Subject: New four-wire terminal block for 35 mm rail

We build and sell parts for control cabinets. Our customers need a feedthrough terminal block that joins four wires at one potential. Panel builders wire hundreds a day, so solid or ferruled wires must simply push in. We expect to sell 500,000 a year in a price-driven market, so cost matters a great deal.

It takes copper wires from 0.5 to 6 mm², stripped 11 to 13 mm, and up to 4 mm² with ferrules whose plastic collars measure up to 5.4 mm. Fine-stranded wire without ferrules must go in too. Any wire must come out again with a 3.5 x 0.5 mm screwdriver that never touches live metal. This should take no more than 40 N, and a careless 60 N must do no harm. A 4 mm² wire must hold against a 60 N pull, and a 6 mm² wire against 80 N.

The rating is 800 V and 32 A to IEC 60947-7-1, with 8 kV impulse at pollution degree 3 and 480 A for one second. Voltage drop may be 3.2 mV at 3.2 A, and temperature rise 45 K at 32 A. Insulation must be V-0 and usable at 105 °C.

Blocks stand tight together on EN 60715 TH 35-7.5 rail at a 6.2 mm pitch, which our jumper combs fix. Each comb has one 0.8 x 2 mm prong per block, the 2 mm side along the row. Every block needs room for two combs, a 2 mm test plug and a marker tag. Our cabinets allow 90 mm of length along the wires and 37 mm above the rail. A closed row must be finger-safe; a separate cover on the last block is acceptable.

A single block must come out of a row, once its combs are pulled, with the same screwdriver.

The designer's answer:

**What 6.2 mm of width allows**

The pitch is the hardest limit. A ferrule collar of 5.4 mm leaves 0.8 mm for walls. A closed body with 0.8 mm on both sides would leave only 4.6 mm, and the collar wouldn't pass. So the housing is a tray: it has a closed back and an open side, which the next block's back covers. The deep pockets go 5.4 mm in and leave a 0.8 mm back wall. At each wire entry the collar reaches into a 3.2 mm wide window in the open side.

Two wires can't lie side by side in this width, so the clamps stand in line or on two decks. The single clamp takes about 16 mm from the copper's lowest lip to the button's top. A second one above it would bring the block to about 49 mm over the rail. Even cutting the insulation below to 8 mm wouldn't bring that under 37 mm. Four clamps in one row fit in 78.7 mm of length and 32.9 mm over the rail. Their springs sit 11.6 and 24.8 mm each side of the middle, and the wires lean 15° outward, away from the combs in the centre.

**One copper bar that also carries the spring force**

A spring that braces against plastic loses force as the plastic creeps. Here both legs of each spring spread inside a collar drawn down from the copper bar, so the clamping force closes in metal.

The bar is tinned ETP copper, 69 x 5.2 x 1 mm. The plain section is 5.2 mm². The weakest necks, beside the jumper openings, keep about 4.2 mm² because the collar walls carry current too. At 32 A that is 32/4.2 = 7.6 A/mm². One second at 480 A heats these necks by roughly 70 K if no heat escapes.

From one outer contact to the other is about 64 mm, so the copper adds 0.0175 x 64/5.2 = 0.22 mΩ. Two contacts at an estimated 0.15 to 0.25 mΩ each bring the drop to between 1.7 and 2.3 mV at 3.2 A.

**A spring that survives the full opening**

The wire slides down the collar's sloping outer wall and swings the clamping leg aside. The leg's sheared edge presses the wire against that wall, and a pull draws the slanted leg tighter.

The strip is 0.28 mm stainless spring steel 301, in a temper that yields at about 1600 MPa. At full opening I estimate 1400 MPa. For the same movement, stress rises with thickness, so strip over about 0.32 mm would take a set when the clamp is opened. Both legs taper, which shares the bending with the loop.

The price is contact force: an estimated 7 N on a 4 mm² wire. Holding a wire therefore depends on the edge biting into it.

**Opening it without touching live metal**

A bare slot for the screwdriver would be cheaper, but the blade would press on the live spring. Each clamp gets an insulating button instead, with a blind cross slot for the blade. A 3.2 mm stroke swings the leg about 27° and opens roughly 3.2 mm. A 6 mm² fine-stranded bundle, three-quarters filled, is √(4 x 8/π) = 3.2 mm across.

The spring lifts the button again, so there is no return spring. Its tongue is curved to meet the button at about 42° through the stroke; a straight tongue would end about 27° steeper and could jam on dry friction. The head stops on a step in the housing. A 60 N push on about 3 mm² of step gives 20 MPa, which moist polyamide can carry, as it yields at about 40 MPa.

**Combs, test plug and marker**

Two shafts about 5 mm apart lead the prongs into openings in the bar. One U-shaped spring serves both. Its knees rest on small steps, and the prong passes between the steps and pushes the knee back 0.4 mm. A 2.3 mm hole leads a test plug to the loop of one clamp spring. The marker seat lies beside the comb shafts and widens downward to hold a tag.

**Gripping the rail**

A separate metal foot would add a piece and an assembly step to 500,000 blocks. The housing carries its own fixed hook and sprung latch. The latch is a beam on two thin arms, moulded 0.3 mm into the rail's space so that it stays pressed on. It pushes the opposite lip up the hook's 18° slope, which takes out the play. A notch, open upward, lets the screwdriver lever the latch outward. The flat back has no pins, so one block can leave the row.

**What each process asks**

- The housing is moulded in V-0 polyamide 6. The mould opens across the thickness, and one upright slide forms all entries and shafts. That is why the funnels' inner walls are upright while their outer walls lean. Thick places are cored. The housing is then conditioned in moisture to toughen the latch arms.
- The bar is made from strip: collars are drawn as cups, their floors are sheared off, and the outline is blanked last. This needs soft copper and rounded mouths. It is tumbled and tinned.
- Both springs are cut from strip and bent across the grain on a multi-slide. The clamp springs are formed slightly past their shut position for preload, stress-relieved, and neither plated nor tumbled, so that their edges stay sharp.
- The buttons are moulded in glass-filled PBT, with a slide for the cross slot.
- The end plate is moulded in the housing's polyamide, in a mould without slides.
- Only the rail is bought.

**Order of assembly**

1. Squeeze the jumper spring up into the bar, then the four clamp springs down into their collars.
2. Push the buttons down their shafts until their barbs catch.
3. Press the loaded bar into the open side, each loop over its boss. Coined teeth on the bar bite into the slot.
4. Work every button, then test continuity and high voltage.
5. The user hooks the block on the rail and rocks it down. The last block of a row first gets its end plate, pressed into the open side.

**Check against the brief**

- Length and height: met, 78.7 mm of the 90 allowed, and 32.9 mm over the rail of the 37 allowed.
- Pitch: to be tested. The body is 6.2 mm. The gate's scar may be about 0.2 mm high, so it lies in a 0.3 mm dimple; a 0.1 mm dimple would leave it 0.1 mm proud of the back, to be trimmed on every block.
- Wire range: ferrule collars of 5.4 mm pass the 5.5 mm funnel with 0.1 mm or less to spare, so samples must confirm the fit. Fine-stranded 6 mm² is tight and to be tested, as is pushing in the thinnest solid wires.
- Strip length: to be tested at the short end. With the thickest insulation, 11 mm of bare wire reaches about 1 mm past the collar's lip, but the spring's edge then bites less than 1 mm from the wire's end.
- Release force: to be tested; about 10 N is expected before friction. The button should return up to a friction of about 0.38, which dry samples must confirm.
- 60 N on a button: met by the sum above. The blind slot keeps the blade off live metal.
- Wire pull: to be tested. I expect the spring to keep a set of about 1° after 60 N and 3° after 80 N, and still to shut.
- Hold on the rail: to be tested. An 80 N pull on the outer left wire puts about 80 x 52/33 = 126 N on the latch.
- Insulation: a wire's end can come within 11 mm of the rail, against 8 mm clearance and 10 mm creepage needed. The 10 mm holds only for a polyamide of CTI 600 or more, so the grade must have that. Clearance to the rail is met. With such a grade, creepage to the rail is met with 11 - 10 = 1 mm left for tolerances, and is to be measured on samples; the 8 kV test remains. The paths between the live parts of neighbouring blocks, over the rims of the entries, still have to be worked out. The floors of the wire chambers, where a wire's end can land, are raised for this with a little more polyamide: 1 mm lower, they would meet the creepage only at nominal sizes.
- Voltage drop, 45 K rise and 480 A: to be tested.
- V-0: not shown yet. A grade carries it only down to a listed thickness, which must cover the walls of about 0.6 mm behind the funnels. Use at 105 °C: to be confirmed for the grade.
- Finger safety: met in a closed row, and on the last block with its end plate, as no opening is wider than the 6.2 mm block and the test finger is 12 mm thick; without the plate, the bar and springs lie open to a finger. The plate is 1 mm thick and covers the open side from the top to below the wire chambers. Its ten pins press into sockets in the housing, 0.02 mm tight, and their hold is to be tested. It is sold with the block, at the cost of another mould, and adds 1 mm to the row.
- Two combs and test plug: met in size, with 2.1 mm between the steps for the 2 mm prong and a 2.3 mm hole for the 2 mm plug. The marker's snap is to be tested.
- Rail and single removal: the foot fits TH 35-7.5. Levering the latch free strains its arms by an estimated 4%, so repeated removal is to be tested. Deep rails with square 1.5 mm lips don't fit.
- Cost: not costed. There are eleven pieces in a block, and an end plate for the last one, with no screws or glue.

design.py (build123d, millimetres) builds the pieces and their assembly, and ends with product, the parts list, where each made piece names the folder of its shop programs. Its other words: bodies: what moves as one, the first standing still; joins: how the copies of a body hold; joints: a tree, each at 0 in the pose drawn; flexible: thin and springy; stops: copies that meet at the end of a range; followers: pushed along until they touch; order: each copy with the way it comes from, and how far; show: about six seconds of the product at work; stands: false if it is held, hung or bolted down; mounted: what a wall, door or bench holds; limbs: a latch, tab or flap that bends as part of its piece; yearly: how many are made in a year; spec: the ratings, loads, sizes and flows of such a product; turn: leaves its place by turning; tools: tool points with their payload.

FILE: design.py
"""Four-conductor push-in feedthrough terminal block with push-buttons: 4 mm2, 800 V, 32 A."""
from functools import cache, partial
from math import cos, radians, sin, tan

from build123d import *


LENGTH, THICK, OVER_RAIL = 78.7, 6.2, 32.9
END, FRONT, BACK = LENGTH / 2, -THICK / 2, THICK / 2
DRAFT, SHUT_OFF, PLAY = 0.5, 3, 0.1
DEEP, WING_DEEP = 5.4, 2.5  # pockets leave a back wall of 0.8, the wings a middle web of 1.2
DECK = 38.7  # the face in which the buttons lie
LEAD_IN, LEAD_DEEP, LEAD_ANGLE = 0.25, 0.6, 25  # chamfers that take in the bar and the springs' loops

# Rail: EN 60715 TH 35-7.5
RAIL_W, RAIL_H, RAIL_T, TROUGH, RAIL_R = 35, 7.5, 1, 27, 0.8
RAIL_X, TOP = END - 35.8, RAIL_H + OVER_RAIL
GRIP, RECESS, CATCH = 0.3, 35.15, 1.15  # the latch stands relaxed, so far into the lip that it presses on
LATCH_X = RAIL_X - RAIL_W / 2 + GRIP
HOOK_X, LIP_X, LIP_Z = LATCH_X + RECESS, RAIL_X + RAIL_W / 2, RAIL_H - RAIL_T
CATCH_Z, CATCH_FLAT, CATCH_DROP = LIP_Z - 0.15, 0.7, 0.33  # the nose rises as it swings out: its flat ledge closes on the lip, and its tip is eased to get under it
HOOK_SLOPE = tan(radians(18))  # the latch drives the other lip up this wedge until it is tight

# Current bar
BAR_L, BAR_T, BAR_TOP = 69, 1, 25.7
BAR_W, COLLAR_W, COLLAR_WALL, MOUTH_R, ROOT_R = 5.2, 5, 0.85, 0.7, 0.3
BAR_Z, BAR_Y = BAR_TOP - BAR_T, FRONT + DEEP - BAR_W / 2
COLLAR_X, COLLAR_LIP, COLLAR_DEEP, COLLAR_SLOPE, COLLAR_R = -0.35, 7.4, 2.45, 20, 1.1
CONTACT_X, CONTACT_SLOPE = 6.7, 16  # the contact wall runs smoothly with the wire down to its lip
JUMPER_PITCH, JUMPER_COLLAR, JUMPER_COLLAR_DEEP = 5, (0.55, 3.7), 1.1
JUMPER_COLLAR_W = 4.4  # leaves over 4 mm2 of copper beside the openings
RESTS_L, RESTS_GAP = 0.4, 2.1  # two steps in the outer corners of each jumper opening: the spring rests on them, and the prong goes between
LUGS_X, LUG_L, LUG_W, LUG_H = (-4, 9.35), 2.1, 2.6, 0.4
TEETH_X, TOOTH_W, TOOTH_L, TOOTH_H = (21, 33.9), 0.8, 1.2, 0.15  # coined barbs, together 0.3 tight between the slot's roof and ledge

# Clamps: within one, x runs outward from the middle of the spring's loop
INNER, OUTER, LOOP_Z = 11.6, 24.8, 31.05
CLAMPS = [(-1, OUTER), (-1, INNER), (1, INNER), (1, OUTER)]
LOOP_R, KNEE_R, LEAN, SWING = 1.6, 2.3, 24, 27.5
SPRING_T = 0.28
SPRING_W, WAIST_W, KNEE_W, TONGUE_W = 5, 2.2, 3.4, 3  # both legs taper, to share the bending with the loop
FUNNEL_X, FUNNEL_Z, FUNNEL_LEAN = 7.9, 31.5, 15
FUNNEL_D, THROAT_D, MOUTH_X, THROAT_X = 5.5, 3.4, 5.4, 4.6  # for the 5.4 collar of a DIN 46228-4 ferrule of 4 mm2, and 6 mm2 with and without its insulation
FUNNEL_L, CONE_TOP, CONE_L = 16, 0.5, 4  # along the wire; the cone begins a little above the window's sill
WINDOW_W, JAMB = 3.2, 0.65
THROAT_R = 1.35  # its outer wall lies so far from the entry's axis, in line with the contact wall

# Strips from end to end: (width, length) is straight, ((from, to), length) tapers, (width, middle radius, angle) is a bend
# The bearing leg stands on the bar with two ears; its foot bears at the collar's lip, so that the whole leg can bow
BEARING_LEG = [((SPRING_W, WAIST_W), 4), (SPRING_W, 1.05), (WAIST_W, 1.05), (WAIST_W, LOOP_R, -46), (WAIST_W, 1.1)]
# The tongue curves up as far as it swings, so that it meets the button at about 42 degrees all the way and lifts it against dry friction
CLAMPING_LEG = [(SPRING_W, LOOP_R, -201), ((SPRING_W, KNEE_W), 1.85), (KNEE_W, KNEE_R, 40), (TONGUE_W, 4.5, 39), (TONGUE_W, 0.3),
                (TONGUE_W, LOOP_R, -53), (TONGUE_W, 1.5)]  # inside the bar, the tip turns down to the contact wall
JUMPER_T, JUMPER_Z, BOW_R = 0.25, 20.15, 1.3
BOW_W, JUMPER_W, JUMPER_R = 4.6, 2.55, 1.15  # the knees give 0.4, and press prongs of 0.8 x 2 on the outer walls of the bar's openings
JUMPER_LEG = [(BOW_W, BOW_R, 76), (BOW_W, 1.9), (JUMPER_W, JUMPER_R, -7), (JUMPER_W, 1.35), (JUMPER_W, JUMPER_R, 56), (JUMPER_W, 0.7)]

# Button
BUTTON_X, BUTTON_L, HEAD_L, STEM_L, BARB_Z, RAMP_Z, HOLLOW, TIP_R = 2.2, 10.7, 3.2, 1.6, 31.8, 29.9, 0.3, 0.3
HEAD_W, HEAD_H, STEM_W, FORK_W, BARB, STROKE = 4, 1.6, 2.8, 1.1, 0.4, 3.2
GUIDE_X, GUIDE_Z = BUTTON_X + STEM_L + PLAY, 27.15  # the wall that takes the leg's side thrust, and its lower end

# Housing outlines: (x, z) or (x, z, corner radius)
SHOULDER = [(6, DECK, 0.8), (7.4, 38.3, 0.6), (8.3, 37.6), (10.6, 37), (11.8, 37.2, 1)]
FLANK = [*[(INNER + x, *rest) for x, *rest in SHOULDER], (25.6, 36.6, 0.8), (25.95, DECK, 0.4),
         *[(OUTER + x, *rest) for x, *rest in SHOULDER], (38.2, 36.7, 0.6), (38.2, 34.3, 0.8), (39.1, 32.3, 0.5), (38.7, 31.6, 0.3),
         (37.4, 31.9, 0.3), (37.7, 27.2, 0.2), (38.8, 27.5, 0.3), (END, 26.9)]
JUMPER_WALL = [(5.85, TOP, 0.3), (5.1, TOP, 0.3), (4.75, 37, 1), (4.9, 36.4, 1), (4.8, 35.3, 0.5), (0.65, 35.3, 0.5), (0.55, 36.4, 1), (0.7, 37, 1), (0.45, 38.2, 0.4)]
MARKER_SEAT = [(-2.5, 38.6), (-5.5, 37.5, 0.3), (-5.5, 36), (-9.9, 36), (-9.9, 37.5, 0.3), (-12.65, 38.6), (-12.65, 39.9, 0.3), (-13.45, 39.9, 0.3), (-13.75, DECK)]
HOOK = [*[(x, LIP_Z + (x - LIP_X) * HOOK_SLOPE, 0.3) for x in (18.4, HOOK_X)], (HOOK_X, 8.1, 0.3)]
FOOT = [(37.8, 20.5, 40), (38.3, 12, 0.9), (26.1, 12, 0.7), (26.1, 6.8, 0.6), (22.7, 3.7, 0.8), (19.4, 3.7, 0.7), *HOOK,
        (18.8, RAIL_H), (16.5, RAIL_H), (6, 7.9), (6, 8.15), (1.1, 8.15), (1.1, 7.9),
        (-7.5, 7.9), (-9.8, RAIL_H), (-12.2, RAIL_H, 0.2), (-12, 9.4, 0.8), (-9.4, 12.1, 0.6), (-9.4, 14.7, 0.6), (-13.6, 14.7, 0.6),
        (-14.7, 13.6), (-39.3, 13.6, 1.1), (-38, 20.2, 20)]
# The latch is a beam on two thin arms; a pull on the block draws the leaning inner arm, and its nose, toward the rail.
NOSE = [(-15.3, 0.8, 0.7), (-13.1, 3.1, 6), (LATCH_X + CATCH, CATCH_Z - CATCH_DROP), (LATCH_X + CATCH_FLAT, CATCH_Z, 0.5), (LATCH_X, CATCH_Z, 0.15)]
LATCH = [(-35.6, 13.9), (-34.7, 13.4, 0.4), (-36.25, 7.9, 8), (-36.55, 5.4, 1.6), (-39, 5.4, 0.3), (-38.7, 1.5, 0.9), (-17.6, 1.5, 2), *NOSE,
         (LATCH_X, 10.5, 12), (-11.7, 14.6, 1.2), (-10.3, 14.9), (-13.3, 14.9), (-12.8, 14.4, 0.4),
         (-14.6, 10.2, 14), (-14.85, 5, 0.8), (-35.7, 5, 1), (-35.3, 9.3, 10), (-33.6, 13.5, 1.2), (-31.8, 13.9)]
LATCH_SET_BACK, POST_T = 1.6, 1.3
POST = [(-19.3, 13.9), (-17.9, 7.8, 0.4), (-16.5, 7), (-14.95, 6.1, 0.45), (-14.8, 8.4, 1), (-15.9, 11.1, 5), (-14.55, 13.9)]
POST_STOP = [*POST[:3], (-16.25, 8.3), (-16.7, 11), (-16.7, 13.9)]  # the post's back stops the inner arm once the nose is free
POST_POCKET = [(-18.2, 13.5, 0.3), (-16.9, 8.4, 0.25), (-16.1, 8.2, 0.25), (-16.7, 11.2, 5), (-15.7, 13.5, 0.3)]
BEAM_POCKETS = [[(-35.4, 2.4, 0.5), (-22.3, 2.4, 0.5), (-22.3, 4.1, 0.5), (-35.4, 4.1, 0.5)],
                [(-21.3, 2.4, 0.5), (-15.9, 2.4, 0.3), (-16.9, 4.1, 0.3), (-21.3, 4.1, 0.5)]]
NOSE_POCKET = [(-15.9, 4.1, 0.3), (-14.9, 2.4, 0.3), (-13.6, 5, 0.3)]
TOOL_NOTCH = [(-37.7, 5), (-37.4, 3.8), (-37.9, 2.5, 0.5), (-36.35, 2.5, 0.5), (-36.35, 5)]
TOOL_LEAD_IN = [(-39.45, 7), (-37.1, 3.6), (-36.4, 3.6), (-36.4, 7)]  # opens the notch upward for a 3.5 x 0.5 blade
MARKER_NOTCHES = [[(-2.4, 36.9, 0.35), (-2.6, 39.2), (-5.8, 39.2), (-5.8, 37.7)], [(-12.75, 36.9, 0.35), (-12.55, 39.2), (-9.6, 39.2), (-9.6, 37.7)]]
ROOF_R = 1.9  # the roof over the loop takes the spring's thrust when a wire is pulled
# The chamber's floor, where a wire's end can land, lies 11 over the rail: 10 of creepage, and 1 for tolerances
CHAMBER = [(-0.5, 22.05, 0.2), (1.8, 22.05, 0.5), (2.7, 20.6, 2), (3, 18.5, 1.7), (8.4, 18.5, 1), (7.65, 22.3, 0.3), (8.6, 24.3), (8.6, 25.2), (6.1, 26.45, 1.5),
           (GUIDE_X, GUIDE_Z), (GUIDE_X, BARB_Z), (BUTTON_X, BARB_Z), (-ROOF_R, 34.8, ROOF_R), (-ROOF_R, 29, 1), (-0.5, 25.5), (-0.75, 24.8), (-0.5, 24.4)]
CHAMBER_MOUTH = [(BUTTON_X, 25.2), (BUTTON_X, 32.1), (-ROOF_R - LEAD_IN, 35.3, ROOF_R + LEAD_IN), (-ROOF_R - LEAD_IN, 28.95, 1 + LEAD_IN), (-0.65, 25.2)]
CHAMBER_WALL = [(-1.2, 25), (-1.2, 21.4, 0.3), (1.7, 21.4, 0.6), (2.1, 17.7, 0.6), (3.9, 16.85, 1), (9.4, 16.85, 1.3), (8.35, 22.2, 0.3), (9.8, 25)]
BOSS = [(0, 28.1, 0.35), (1.8, 32.4, 1.15), (-1.8, 32.4, 1.15)]  # keeps the loop in its place, and carries it under the button's push
BAR_SLOT = [(BAR_L / 2 + 0.25, z) for z in (BAR_Z - 0.03, BAR_TOP + 0.03)]  # its draft closes it to the bar's thickness at the teeth
SLOT_MOUTH = [(x + LEAD_IN, z + way * LEAD_IN) for (x, z), way in zip(BAR_SLOT, (-1, 1))]
PANEL_DEEP = 0.1
FOOT_PANEL = [(-7.9, 15.8), (-7.9, 11.7), (-8.7, 10.4), (-7.6, 8.9), (-7.6, 7), (17.9, 7), (17.9, 15.8)]
PANEL = [(6.7, 37.9), (5.1, 32.2), (0.6, 34.5, 3)]
OUTER_PANEL = [*PANEL, (-1.8, 33.4), (-1.3, 36), (1.7, 36, 1), (2.2, 37.9)]
TEST_PANEL = [*PANEL, (-1.8, 34.2), (-1.8, 37.9)]
MARKER_PANEL = [*PANEL, (-2.4, 33.5, 2), (-3.2, 32.5), (-3.2, 35.1), (-0.8, 35.1, 0.6), (-0.6, 36.4, 0.3), (2.1, 35.8, 0.4), (2.5, 37.9)]
WINGS = [(-36.7, 32.3, 0.2), (-37.1, 25.8, 0.3), (-38.4, 25.9), (-37.2, 20.2, 20), (-38.3, 14.5, 0.3), (-34.8, 14.5, 1), (-34.1, 14.1), (-33.3, 14.5, 1),
         (-14.9, 14.5, 0.5), (-13.5, 15.9, 1.2), (-12, 15.2), (-11.2, 15.6, 1), (-5.6, 15.6), (-1.3, 11.2), (8.2, 11.2), (11.9, 14.9), (25.1, 11.5), (25.4, 12.8, 0.9),
         (37.4, 12.8, 0.2), (37, 20.5, 30), (38.4, 25.9), (37.1, 25.8, 0.3), (36.7, 32.3, 0.2), (35.45, 27.2, 1), (35.45, 23.9, 0.2), (14, 23.9), (14, 25.2),
         (-7.1, 25.2), (-7.1, 23.9), (-35.45, 23.9, 0.2), (-35.45, 27.2, 1)]
LEDGE = [(-2.4, 26), (-2.4, 23.4), (-1, 23.4), (-1, 21.1), (0, 21.1), (0, 26)]
DEEP_POCKETS = [
    [(-8.6, 32.3), (-2.1, 32.3), (-2.1, 34.4, 0.3), (-3.8, 34.4, 1), (-4.5, 35.1), (-8.6, 35.1)],  # under the marker seat
    [(-8.6, 31.2), (-8.6, 28.9, 1), (-9.9, 26.6), (-6.7, 26.6), (-6.7, 27.6), (-2.7, 27.6), (-2.1, 28.1), (-2.1, 31.2)],
    [(-6.2, 25.4), (-2, 25.4), (-2.5, 26.7, 0.3), (-5.7, 26.7, 0.3)],  # reliefs over the bar
    [(7.5, 25.4), (11.6, 25.4), (11.6, 26.7), (7.9, 26.7, 0.3)],
    [(-0.35, 18.6), (7.45, 18.6), (7.45, 25.2), (8.2, 25.2), (8.2, 26.45), (4.45, 26.45), (4.1, 25.5), (3, 25.5), (2.65, 26.45), (-0.35, 26.45)],  # jumper pocket, with room for the spring's tips
    [(-10.4, 22.9), (-7.8, 22.9), (-7.8, 23.9), (-10.4, 23.9)],  # cells under the bar
    [(-7.1, 23), (-1, 23), (-1, 23.9, 0.4), (-2, 23.9), (-2.2, 25.2), (-7.1, 25.2)],
    [(8.1, 23), (10.5, 23), (10.5, 25), (8.1, 25)],
    [(-13.6, 18.5), (-7.8, 18.5), (-7.8, 22), (-8.7, 22), (-8.7, 21.4), (-13.2, 21.4, 0.6)],
    [(-8.2, 17.9), (-8.2, 15.6), (-5.6, 15.6), (-1.3, 11.2), (8.2, 11.2), (11.9, 14.9), (18.5, 13.2), (18.8, 14.7), (16.8, 14.7, 1.2), (16.8, 16.85), (14.6, 16.85),
     (13.4, 17.9), (11.8, 17.9), (7.5, 13.5), (-0.4, 13.5), (-4.7, 17.9)],  # channel over the foot
    [(-8.1, 11.7, 0.2), (-6, 8.7, 0.2), (-2, 8.7, 0.2), (-2, 10.7, 0.2), (-5.7, 14.3, 0.2)],  # cells of the foot
    [(-8.2, 13.3, 0.25), (-6.8, 14.8, 0.25), (-8.2, 14.8, 0.25)],
    [(-10.3, 8.7, 0.25), (-7.2, 8.7, 0.25), (-8.7, 10.9, 0.25)],
    [(-0.9, 8.7, 0.2), (1.1, 8.7), (1.1, 8.9), (2.9, 8.9), (RAIL_X, 9.6, 0.4), (4.2, 8.9), (6, 8.9), (6, 8.7), (7.9, 8.7, 0.2), (7.9, 10.5, 0.2), (-0.9, 10.5, 0.2)],
    [(9, 8.6, 0.2), (18, 8.3, 0.2), (18, 12.65, 0.2), (12.1, 14.2, 0.2), (9, 11, 0.2)],
    [(18.9, 8.3, 0.2), (20.5, 8.8, 1), (21.2, 8.7, 0.3), (24.2, 11.05, 0.2), (18.9, 12.4, 0.2)],
    [(22.2, 7.5, 0.2), (25.1, 7.5, 0.2), (25.1, 10.9, 0.2), (22.2, 8.4, 0.2)]]
SHALLOW_POCKETS = [  # depth, outline
    (3.8, [(22.15, 6.7, 0.2), (21.9, 5.25, 0.7), (20.1, 5.2, 0.2), (20.1, 4.35, 0.2), (22.3, 4.35, 0.3), (25.1, 6.7, 0.2)]),  # in the hook
    (3.8, [(-7.1, 18.6), (-1, 18.6), (-1, 22), (-7.1, 22)]),
    (3.8, [(8.1, 18.6), (13.5, 18.6), (13.2, 21.4, 0.6), (10.5, 21.4), (10.5, 22), (8.1, 22)]),
    (WING_DEEP, [(10, 21), (11.5, 21), (11.5, 25.2), (10, 25.2)]),
    (3.3, [(-3.7, 17.9, 0.3), (-0.1, 14.2), (7.2, 14.2), (10.8, 17.9, 0.3)]),
    (4, [(-3.7, 17.9, 0.3), (-0.1, 14.2), (1, 14.2), (1, 17.9)]),
    (4, [(6.1, 17.9), (6.1, 14.2), (7.2, 14.2), (10.8, 17.9, 0.3)]),
    (2.5, [(8.7, 27.35, 0.15), (9.7, 27.35, 0.15), (8.8, 29.1, 0.15)]),
    (0.8, [(9.2, 33), (11, 34.3, 3), (12.9, 34.1), (12.9, 37.9), (9.2, 37.9)])]
BACK_POCKETS = [  # depth, outline
    (WING_DEEP, [(-16.7, 14.5), (-15, 14.5), (-13.8, 15.7), (-9, 15.7), (-9, 17.5), (-13.6, 17.5), (-15.2, 16.7), (-16.7, 16.7)]),
    (5, [(-12.6, 33.8), (-10.6, 33.8), (-9.4, 32.7), (-9.4, 35.2), (-10.7, 35.2), (-10.7, 36.5), (-12.6, 36.1)])]
SOCKET_POCKET = [(-1.8, 33.4), (0.6, 34.5), (0.6, 36), (-1.3, 36)]
NECK_NOTCH = [(3.5, 30.5), (4.5, 31.1), (4.5, BARB_Z), (3.5, BARB_Z)]
GUSSET_POCKET = [(-3.1, 26.5, 0.15), (-1.55, 26.5, 0.15), (-2.5, 28.6, 0.15)]
BUTTRESS_X, BUTTRESS_Z, BUTTRESS_L, BUTTRESS_T = -10.5, 21.5, 1.7, 1.1  # slopes from the left inner chamber down to the web
CRADLE_W, CRADLE_Z, CRADLE_H, RIB_T, RIB_Z, RIB_H = 4.4, 18.4, 2.8, 0.9, 20.5, 4  # the rib between the jumper collars places the bar lengthwise
RIB_SHOULDER = [(-1.1, 23.3), (-0.9, 20.7, 0.85), (0.9, 20.7, 0.85), (1.1, 23.3)]
SOCKET_D, TEST_D, TEST_X = 1.3, 2.3, 11.3  # the sockets take an end plate's pins; the back is flat, so that one block lifts out of a row
SOCKETS = [(-37.2, 33.2), (-25.4, 35), (-3.2, 35.7), (RAIL_X, 27.3), (25.4, 35), (37.2, 33.2)]
WEB_SOCKETS = [(side * (x + 6.5), 16) for side, x in CLAMPS]
GATE, GATE_D, GATE_DEEP = (RAIL_X, 29.5), 3, 0.3  # a dimple in the back sinks the gate's scar
PLATE_T, PIN_L, PIN_GRIP = 1, 2, 0.01  # end plate: its pins reach so far into the sockets, and are so much larger in radius
SLIDE_Z = 46  # where the shafts' core pins leave the mould
JUMPER_SHAFT = [(26.2, -0.55, 0.6, 2.6), (33, -1.3, 1.7, 3.8), (35, -1.4, 1.8, 4), (SLIDE_Z, -1.5, 1.9, 4.2)]


def outline(corners):
    """A face through corners (x, y) or (x, y, radius)."""
    with BuildSketch() as sketch:
        with BuildLine():
            FilletPolyline([c[:2] for c in corners], radius=[c[2] if len(c) > 2 else 0 for c in corners], close=True)
        make_face()
    return sketch.sketch


def drafted(profile, depth, start=FRONT, angle=DRAFT):
    """A side profile carried from y = start across the block, narrowing as it goes."""
    plane = Plane.XZ.offset(-start)
    with BuildPart() as prism:
        with BuildSketch(plane):
            add(outline(profile) if isinstance(profile, list) else profile)
        extrude(amount=depth, dir=(0, 1, 0))
        draft(prism.faces().filter_by(Plane.XZ, reverse=True), plane, -angle if depth > 0 else angle)
    return prism.part


def flipped(corners, about=0):
    return [(about - x, *rest) for x, *rest in reversed(corners)]


def side_profile(foot=FOOT):
    """The outline of the block's side, without the latch."""
    crown = [(RAIL_X + 6, DECK), *[(RAIL_X + x, *rest) for x, *rest in JUMPER_WALL], *flipped(JUMPER_WALL, RAIL_X), *MARKER_SEAT]
    return FLANK + foot + flipped(FLANK) + crown[::-1]


def both_sides(feature, *places):
    """A clamp's feature at each place, right and left."""
    right = [Pos(x, 0, 0) * feature for x in places]
    return right + [f.mirror(Plane.YZ) for f in right]


def end_widths(width):
    return width if isinstance(width, tuple) else (width, width)


def strip(start, heading, path, thickness):
    """A bent strip whose middle line leaves start (x, z) at the heading."""
    at, way = Vector(start), Vector(1, 0).rotate(Axis.Z, heading)
    with BuildPart() as leaf:
        for width, size, *bend in path:
            if bend:
                with BuildSketch(Plane.XZ):
                    with BuildLine():
                        arc = JernArc(at, way, size, *bend)
                    trace(line_width=thickness)
                extrude(amount=width / 2, both=True)
                at, way = arc @ 1, arc % 1
            else:
                first, last = end_widths(width)
                with BuildSketch(Plane((at.X, 0, at.Y), (way.X, 0, way.Y), (-way.Y, 0, way.X))):
                    Polygon((0, -first / 2), (size, -last / 2), (size, last / 2), (0, first / 2), align=None)
                extrude(amount=thickness / 2, both=True)
                at += way * size
    return leaf.part


def latch_relief():
    """The room in front of the latch's nose and inner arm, which pass behind the post."""
    with BuildPart() as relief:
        for depth, left, top in ((0, -19.8, 14.2), (LATCH_SET_BACK, -16.8, 9)):
            with BuildSketch(Plane.XZ.offset(-FRONT - depth)):
                Polygon((left, 0), (-10, 0), (-10, top), (left, top), align=None)
        loft(ruled=True)
    return relief.part


@cache
def housing_slab():
    """The housing's outside, with its latch, and the coring of its closed back."""
    with BuildPart() as slab:
        add(drafted(LATCH, THICK))
        add(latch_relief(), mode=Mode.SUBTRACT)
        add(drafted(side_profile(), THICK))
        add([drafted(POST, POST_T), drafted(POST_STOP, THICK)])
        with BuildSketch(mode=Mode.PRIVATE) as coring:  # behind the wings
            add(outline(WINGS))
            Rectangle(39, 2 * TOP, mode=Mode.SUBTRACT)
            add(both_sides(outline(CHAMBER_WALL), INNER, OUTER), mode=Mode.SUBTRACT)
            with Locations(WEB_SOCKETS):
                Rectangle(2.8, 3.6, mode=Mode.SUBTRACT)
        add([drafted(p, -WING_DEEP, BACK) for p in [*coring.faces(), *BEAM_POCKETS]], mode=Mode.SUBTRACT)
        add([drafted(p, -depth, BACK) for depth, p in BACK_POCKETS], mode=Mode.SUBTRACT)
        with BuildSketch(Plane.XZ.offset(-BACK)), Locations(GATE):
            Circle(GATE_D / 2)
        extrude(amount=GATE_DEEP, mode=Mode.SUBTRACT)
    return slab.part


@cache
def housing_pockets():
    """All that is hollowed out from the open side."""
    with BuildPart() as pockets:
        add(drafted(WINGS, WING_DEEP))
        add(both_sides(drafted(CHAMBER_WALL, DEEP, angle=-DRAFT), INNER, OUTER), mode=Mode.SUBTRACT)
        add(drafted(LEDGE, DEEP, angle=-DRAFT), mode=Mode.SUBTRACT)
        add([drafted(p, DEEP) for p in DEEP_POCKETS])
        add([drafted(p, depth) for depth, p in SHALLOW_POCKETS])
        with BuildSketch(Plane.XY.offset(BUTTRESS_Z)), Locations((BUTTRESS_X, FRONT)):
            Polygon((0, 0), (BUTTRESS_L, WING_DEEP), (0, WING_DEEP), align=None)
        extrude(amount=BUTTRESS_T, mode=Mode.SUBTRACT)

        # Bar slot and clamp chambers
        add(drafted(BAR_SLOT + flipped(BAR_SLOT), DEEP))
        add(both_sides(drafted(CHAMBER, DEEP), INNER, OUTER))
        add(both_sides(drafted(NECK_NOTCH, 1.5), INNER, OUTER))
        add(drafted(SLOT_MOUTH + flipped(SLOT_MOUTH), LEAD_DEEP, angle=LEAD_ANGLE))
        add(both_sides(drafted(CHAMBER_MOUTH, LEAD_DEEP, angle=LEAD_ANGLE), INNER, OUTER))
        for depth, angle in ((DEEP, -DRAFT), (-LEAD_DEEP, LEAD_ANGLE)):
            add(both_sides(drafted(BOSS, depth, FRONT + LEAD_DEEP, angle), INNER, OUTER), mode=Mode.SUBTRACT)

        # Cradle and rib that hold the jumper spring's bow
        with BuildSketch(mode=Mode.PRIVATE) as cradle:
            with Locations((RAIL_X, CRADLE_Z + CRADLE_H / 2)):
                RectangleRounded(CRADLE_W, CRADLE_H, 0.4)
            with Locations((RAIL_X, JUMPER_Z + BOW_R)):
                Circle(BOW_R + 3 * PLAY, mode=Mode.SUBTRACT)
            with Locations((RAIL_X, RIB_Z + RIB_H / 2)):
                SlotOverall(RIB_H, RIB_T, rotation=90)
        add([drafted(f, DEEP, angle=-DRAFT) for f in cradle.faces()], mode=Mode.SUBTRACT)
        add(Pos(RAIL_X, 0, 0) * drafted(RIB_SHOULDER, DEEP, FRONT + 1, -DRAFT), mode=Mode.SUBTRACT)

        # Sunk panels on the foot and over the button shafts, and the coring beside them
        add(drafted(FOOT_PANEL, PANEL_DEEP, angle=SHUT_OFF))
        add(both_sides(drafted(OUTER_PANEL, PANEL_DEEP), OUTER))
        add(Pos(INNER, 0, 0) * drafted(TEST_PANEL, PANEL_DEEP))
        add(drafted(flipped(MARKER_PANEL, -INNER), PANEL_DEEP))
        add(both_sides(drafted(SOCKET_POCKET, 0.8), OUTER))
        add(both_sides(drafted(GUSSET_POCKET, 4), OUTER))

        # Windows of the wire entries
        with BuildSketch(mode=Mode.PRIVATE) as window, Locations((FUNNEL_X, FUNNEL_Z)):
            RectangleRounded(WINDOW_W, 7, 0.2, rotation=-FUNNEL_LEAN, align=(Align.CENTER, Align.MIN))
        add(both_sides(drafted(window.sketch, 1.4, angle=SHUT_OFF), INNER, OUTER))

        # Latch and marker seat
        add([drafted(p, 2.9) for p in BEAM_POCKETS])
        add([drafted(NOSE_POCKET, 4.5), drafted(POST_POCKET, 0.7), drafted(TOOL_NOTCH, DEEP)])
        add([drafted(p, DEEP, angle=SHUT_OFF) for p in [TOOL_LEAD_IN, *MARKER_NOTCHES]])

        # Sockets with their lead-ins
        for places, start, depth in ((SOCKETS, FRONT, 3.5), (WEB_SOCKETS, FRONT + WING_DEEP, 2.5)):
            with Locations(Plane.XZ.offset(-start)), Locations(places):
                Cylinder(SOCKET_D / 2, depth, align=(Align.CENTER, Align.CENTER, Align.MAX))
                Cone(SOCKET_D / 2, SOCKET_D / 2 + 0.17, 0.3, align=(Align.CENTER, Align.CENTER, Align.MAX))
    return pockets.part


def shaft(*levels, section=Rectangle, y=BAR_Y):
    """An upright shaft through levels (z, from x, to x, width)."""
    with BuildPart() as pin:
        for z, left, right, width in levels:
            with BuildSketch(Plane.XY.offset(z)), Locations(((left + right) / 2, y)):
                section(right - left, width)
        loft(ruled=True)
    return pin.part


def funnel_level(z, left, radius, width):
    # A wire entry's outer wall leans with the wire; its inner wall is upright, for the slide
    flare = (z - FUNNEL_Z) * tan(radians(DRAFT))
    return z, left - flare, FUNNEL_X + (z - FUNNEL_Z) * tan(radians(FUNNEL_LEAN)) + radius / cos(radians(FUNNEL_LEAN)), width + 2 * flare


def funnel():
    """A wire entry's wide part; it is flat toward the window, into which a ferrule's collar reaches."""
    radius, flare, upright = FUNNEL_D / 2, FUNNEL_L * tan(radians(DRAFT)), FUNNEL_L * tan(radians(FUNNEL_LEAN + DRAFT))
    left = -radius - PLAY / 2
    bore = shaft((CONE_TOP - CONE_L, left / 3, radius / 3, FUNNEL_D / 3), (CONE_TOP, left, radius, FUNNEL_D),
                 (CONE_TOP + FUNNEL_L, left - upright, radius, FUNNEL_D + 2 * flare), section=SlotOverall)
    with BuildPart() as pin:
        add(Location((FUNNEL_X, 0, FUNNEL_Z), (0, FUNNEL_LEAN, 0)) * bore)
        add(shaft(*[funnel_level(z, THROAT_X, FUNNEL_D, THICK - 2 * JAMB) for z in (BAR_TOP, SLIDE_Z)], y=0), mode=Mode.INTERSECT)
    return pin.part


@cache
def housing_shafts():
    """Wire entries, button shafts, jumper shafts and the test hole."""
    left, shoulder, step = BUTTON_X - PLAY, BUTTON_X + HEAD_L + PLAY, DECK - HEAD_H - STROKE
    neck_w, head_w, flare = STEM_W + 2 * PLAY, HEAD_W + 2 * PLAY, (SLIDE_Z - step) * tan(radians(DRAFT))
    throat = [funnel_level(z, THROAT_X, THROAT_R, THROAT_D) for z in (BAR_TOP - 0.3, SLIDE_Z)]
    with BuildPart() as shafts:
        add(both_sides(shaft(*throat, section=partial(RectangleRounded, radius=THROAT_R)), INNER, OUTER))
        add(both_sides(funnel(), INNER, OUTER))
        add(both_sides(shaft((BARB_Z - 0.5, left, GUIDE_X, neck_w), (step, left, GUIDE_X, neck_w)), INNER, OUTER))
        # Shoulders beside the entry guide the head's corners, and under the head the partition slopes into the throat
        add(both_sides(shaft((step, left, shoulder, head_w), (SLIDE_Z, left - flare, shoulder + flare, head_w + 2 * flare)), INNER, OUTER))
        add(both_sides(shaft((FUNNEL_Z - 0.5, MOUTH_X, FUNNEL_X, STEM_W), (step, GUIDE_X + 0.25, FUNNEL_X, neck_w)), INNER, OUTER))
        with Locations((RAIL_X, 0, 0)):
            add(both_sides(shaft(*JUMPER_SHAFT), JUMPER_PITCH / 2))
        with Locations((TEST_X, BAR_Y, 32.4)):
            Cone(TEST_D / 2 - 0.06, TEST_D / 2 + 0.06, SLIDE_Z - 32.4, align=(Align.CENTER, Align.CENTER, Align.MIN))
    return shafts.part


def make_housing():
    with BuildPart() as housing:
        add(housing_slab())
        add(housing_pockets(), mode=Mode.SUBTRACT)
        add(housing_shafts(), mode=Mode.SUBTRACT)
    return housing.part


def plug(left, right, lean, deep, past, width, radius):
    """A collar's outside or opening as a solid, from the bar's top to its lip and so far past."""
    slope = tan(radians(lean))
    with BuildPart() as form:
        with BuildSketch(Plane.XZ):
            Polygon((left, -deep - past), (right - past * slope, -deep - past), (right + (deep + BAR_T) * slope, BAR_T), (left, BAR_T), align=None)
        extrude(amount=width / 2, both=True)
        fillet(form.edges().filter_by(Plane.XY, reverse=True), radius)
    return form.part


def six_places(clamp, jumper):
    return both_sides(clamp, INNER, OUTER) + [Pos(RAIL_X, 0, 0) * p for p in both_sides(jumper, 0)]


def collars(past=0):
    return six_places(plug(COLLAR_X, COLLAR_LIP, COLLAR_SLOPE, COLLAR_DEEP, past, COLLAR_W, COLLAR_R),
                      plug(*JUMPER_COLLAR, 0, JUMPER_COLLAR_DEEP, past, JUMPER_COLLAR_W, COLLAR_R))


def openings(past=0):
    wall, (left, right) = COLLAR_WALL, JUMPER_COLLAR
    return six_places(plug(COLLAR_X + wall, CONTACT_X, CONTACT_SLOPE, COLLAR_DEEP, past, COLLAR_W - 2 * wall, COLLAR_R - wall),
                      plug(left + wall, right - wall, 0, JUMPER_COLLAR_DEEP, past, JUMPER_COLLAR_W - 2 * wall, COLLAR_R - wall))


def bar_teeth():
    """Teeth on both faces, their ramps toward the housing's back."""
    with BuildPart() as pair:
        with BuildSketch(Plane.YZ):
            Polygon((0, BAR_T), (TOOTH_L, BAR_T), (0, BAR_T + TOOTH_H), align=None)
        extrude(amount=TOOTH_W / 2, both=True)
        mirror(about=Plane.XY.offset(BAR_T / 2))
    return both_sides(pair.part, *TEETH_X)


def spring_rests():
    """The steps in the jumper openings, longer than any collar."""
    with BuildPart() as pair:
        with Locations((JUMPER_COLLAR[1] - COLLAR_WALL - RESTS_L, RESTS_GAP / 2, 0)):
            Box(RESTS_L + MOUTH_R + PLAY, COLLAR_WALL + 2 * PLAY, 3 * COLLAR_DEEP, align=(Align.MIN, Align.MIN, Align.CENTER))
        mirror(about=Plane.XZ)
    return [Pos(RAIL_X, 0, 0) * p for p in both_sides(pair.part, 0)]


def drawn_strip(length, width, outsides, insides):
    """The copper strip with its collars, lugs and teeth, before the bar is cut out of it."""
    with BuildPart() as drawn:
        Box(length, width, BAR_T, align=(Align.CENTER, Align.CENTER, Align.MIN))
        add(outsides)
        add(insides, mode=Mode.SUBTRACT)
        for z, radius in ((0, ROOT_R), (BAR_T, MOUTH_R)):
            face = drawn.faces().filter_by(Plane.XY).filter_by_position(Axis.Z, z - PLAY, z + PLAY)[0]
            fillet([e for rim in face.inner_wires() for e in rim.edges()], radius)
        add([rests & jumper_collar for rests, jumper_collar in zip(spring_rests(), outsides[-2:])])
        with BuildSketch(Plane.XY.offset(BAR_T)), Locations([(x, 0) for x in LUGS_X]):
            RectangleRounded(LUG_L, LUG_W, ROOT_R)
        extrude(amount=LUG_H)
        add(bar_teeth())
    return drawn.part


def make_current_bar():
    """The origin is the middle of the underside."""
    with BuildPart() as bar:
        add(drawn_strip(BAR_L, 2 * BAR_W, collars(), openings()))
        Box(BAR_L, BAR_W, 3 * COLLAR_DEEP, mode=Mode.INTERSECT)
        with BuildSketch(Plane.XZ):  # the collars' long sides end a little higher than their ends
            add(both_sides(outline([(0.2, -2.55), (6.8, -2.55), (5.8, -2.1, 2), (1.2, -2.1, 2)]), INNER, OUTER))
        extrude(amount=BAR_W, both=True, mode=Mode.SUBTRACT)
    return bar.part


def make_clamp_spring():
    """The origin is the middle of the loop."""
    root = (-LOOP_R * cos(radians(LEAN)), -LOOP_R * sin(radians(LEAN)))
    with BuildPart() as spring:
        add(strip(root, LEAN - 90, BEARING_LEG, SPRING_T))
        add(strip(root, LEAN + 90, CLAMPING_LEG, SPRING_T))
    return spring.part


def make_jumper_spring():
    """The origin is the bottom of the bow."""
    with BuildPart() as spring:
        add(strip((0, 0), 0, JUMPER_LEG, JUMPER_T))
        mirror(about=Plane.YZ)
    return spring.part


def make_button():
    """The origin is on the head's top, at the edge toward the spring."""
    stem, barb, fork = STEM_W / 2, STEM_W / 2 + BARB, FORK_W / 2
    with BuildPart() as button:
        with BuildSketch(Plane.YZ):  # two barbed prongs, which close as they pass the shaft's neck
            add(outline([(fork, -HEAD_H), (fork, RAMP_Z - DECK), (fork + 0.15, -BUTTON_L), (stem - 0.05, -BUTTON_L),
                         (barb, RAMP_Z - DECK), (barb, BARB_Z - DECK), (stem, BARB_Z - DECK), (stem, -HEAD_H)]))
            mirror(about=Plane.YZ)
        extrude(amount=STEM_L)
        with BuildSketch(Plane.XZ):
            add(outline([(0, 0), (0, -BUTTON_L, TIP_R), (STEM_L, -BUTTON_L, TIP_R), (STEM_L, 0)]))
        extrude(amount=barb, both=True, mode=Mode.INTERSECT)
        Box(HEAD_L, HEAD_W, HEAD_H, align=(Align.MIN, Align.CENTER, Align.MAX))
        with Locations((HEAD_L - HOLLOW + FUNNEL_D / 2, 0, 0)):  # the hollow toward the wire
            Cylinder(FUNNEL_D / 2, 3 * HEAD_H, mode=Mode.SUBTRACT)
        add(button_recess(), mode=Mode.SUBTRACT)
    return button.part


def button_recess():
    """A cross whose long slot takes a 3.5 x 0.5 blade."""
    with BuildPart() as recess:
        with Locations((1.5, 0, 0)):
            Box(0.7, HEAD_W, 0.7, align=(Align.CENTER, Align.CENTER, Align.MAX))
            Box(1.4, 0.9, 0.7, align=(Align.CENTER, Align.CENTER, Align.MAX))
    return recess.part


def make_end_plate():
    """The cover for the open side of a row's last block; it ends above the rail."""
    with BuildPart() as plate:
        add(drafted(side_profile([*FOOT[:2], *FOOT[-2:]]), PLATE_T, FRONT - PLATE_T))
        for places, length in ((SOCKETS, PIN_L), (WEB_SOCKETS, WING_DEEP + PIN_L)):
            with Locations(Plane.XZ.offset(-FRONT)), Locations(places):
                Cylinder(SOCKET_D / 2 + PIN_GRIP, length, align=(Align.CENTER, Align.CENTER, Align.MAX))
    return plate.part


def make_rail():
    web, low, high = (TROUGH - RAIL_T) / 2, RAIL_T / 2, RAIL_H - RAIL_T / 2
    with BuildPart() as rail:
        with BuildSketch(Plane.XZ):
            with BuildLine():
                FilletPolyline((-RAIL_W / 2, high), (-web, high), (-web, low), (web, low), (web, high), (RAIL_W / 2, high), radius=RAIL_R + RAIL_T / 2)
            trace(line_width=RAIL_T)
        extrude(amount=THICK / 2, both=True)
    return rail.part


if __name__ == "__main__":
    spring, button = make_clamp_spring(), make_button()
    clamps = [Pos(side * x, BAR_Y, 0) * Rot(0, 0, 90 - side * 90) for side, x in CLAMPS]
    assembly = Compound(children=[
        Location() * make_housing(),  # Housing-1
        Location((0, BAR_Y, BAR_Z)) * make_current_bar(),  # Current bar-1
        *[place * Pos(0, 0, LOOP_Z) * spring for place in clamps],  # Clamp spring
        *[place * Pos(BUTTON_X, 0, DECK) * button for place in clamps],  # Button
        Location((RAIL_X, BAR_Y, JUMPER_Z)) * make_jumper_spring(),  # Jumper spring-1
        Location() * make_end_plate(),  # End plate-1
        Location((RAIL_X, 0, 0)) * make_rail(),  # Rail-1
    ])

EACH = range(1, len(CLAMPS) + 1)
product = {
    "name": "Four-conductor push-in feedthrough terminal block",
    "yearly": 500000,
    "pieces": {
        "Housing": {"folder": "housing", "material": "PA6 V0", "finish": "#8a4f2e plastic"},
        "Current bar": {"folder": "current_bar", "material": "copper ETP", "finish": "tin"},
        "Clamp spring": {"folder": "clamp_spring", "material": "stainless spring steel 301", "finish": "stainless steel", "flexible": True},
        "Button": {"folder": "button", "material": "PBT-GF30 V0", "finish": "#f2622a plastic"},
        "Jumper spring": {"folder": "jumper_spring", "material": "stainless spring steel 301", "finish": "stainless steel", "flexible": True},
        "End plate": {"folder": "end_plate", "material": "PA6 V0", "finish": "#8a4f2e plastic"},
        "Rail": {"bought": "DIN rail EN 60715 TH 35-7.5", "material": "galvanised steel DX51D", "finish": "zinc steel", "grams": 2.2},
    },
    "bodies": {"block": ["Housing-1"], **{f"button {n}": [f"Button-{n}"] for n in EACH}},
    "joins": [["Current bar-1", "Housing-1", "press"],  # by its teeth
              ["End plate-1", "Housing-1", "press"],  # by its pins; only a row's last block has one
              ["Housing-1", "Rail-1", "snap"],  # the latch swings 1.5 out on two arms; its grip keeps the block from sliding until end stops are set
              *[[f"Button-{n}", "Housing-1", "snap"] for n in EACH]],  # the barbs only keep the sliding buttons captive
    "joints": [{"name": f"push {n}", "type": "slide", "on": "block", "moves": f"button {n}", "at": [side * (x + BUTTON_X + STEM_L / 2), BAR_Y, DECK],
                "axis": [0, 0, -1], "range": [0, STROKE]} for n, (side, x) in zip(EACH, CLAMPS)],
    "stops": [{"joint": f"push {n}", "at": at, "between": [f"Button-{n}", "Housing-1"]} for n in EACH for at in (0, STROKE)],
    "limbs": [{"name": f"clamp {n}", "of": f"Clamp spring-{n}", "box": [[1.38, -3, -7.5], [9, 3, 0]], "at": [side * x, BAR_Y, LOOP_Z], "axis": [0, side, 0],
               "range": [0, SWING]} for n, (side, x) in zip(EACH, CLAMPS)],
    "followers": [{"joint": f"clamp {n}", "between": [f"clamp {n}", f"Button-{n}"], "toward": -1} for n in EACH],
    "order": [
        {"group": "contacts", "steps": [
            {"put": ["Current bar-1"]},
            # The springs are squeezed to go in, and spread in the bar's openings
            {"put": ["Jumper spring-1"], "from": [0, 0, -1], "travel": 6},
            {"put": [f"Clamp spring-{n}" for n in EACH], "from": [0, 0, 1], "travel": 6}]},
        {"put": ["Housing-1"]},
        {"put": [f"Button-{n}" for n in EACH], "from": [0, 0, 1], "travel": 14},
        {"put": ["@contacts"], "from": [0, -1, 0], "travel": 10},
        {"put": ["End plate-1"], "from": [0, -1, 0], "travel": 10},
        # In use the rail stays, and the block is hooked on and rocked down
        {"put": ["Rail-1"], "turn": {"at": [HOOK_X - 2, 0, RAIL_H], "axis": [0, 1, 0], "angle": -10}, "path": [[-3, 0, -0.6], [0, 0, -10]]}],
    "show": [{"move": {f"push {n}": at}, "seconds": 0.75} for n in EACH for at in (STROKE, 0)],
    "stands": False,
    "mounted": ["Rail-1"],
    "spec": {"size": [LENGTH, None, TOP], "volts": 800, "amps": 32, "hz": 50, "ka": 0.48, "bil_kv": 8, "watts_lost": 0.8, "cooling": "AN",
             "grams": 17,  # mass and height include the slice of rail, and the mass also the end plate
             "ip": 20,  # only with a neighbour or an end plate on the open side
             "loads": [{"joint": "push 1", "newtons": 60},
                       *[{"on": "Current bar-1", "newtons": 80, "way": [0, 0, 1], "at": [side * (OUTER + COLLAR_LIP), BAR_Y, BAR_Z]} for side in (1, -1)]],
             "mates": [["Housing-1", "DIN foot", [RAIL_X, 0, RAIL_H], [0, 0, -1]], ["Rail-1", "DIN rail", [RAIL_X, 0, RAIL_H], [0, 0, 1]]],
             "swap": {"pull": [0, 0, 1], "grip": "Housing-1", "release": "latch", "live": False, "tools": True}},
}
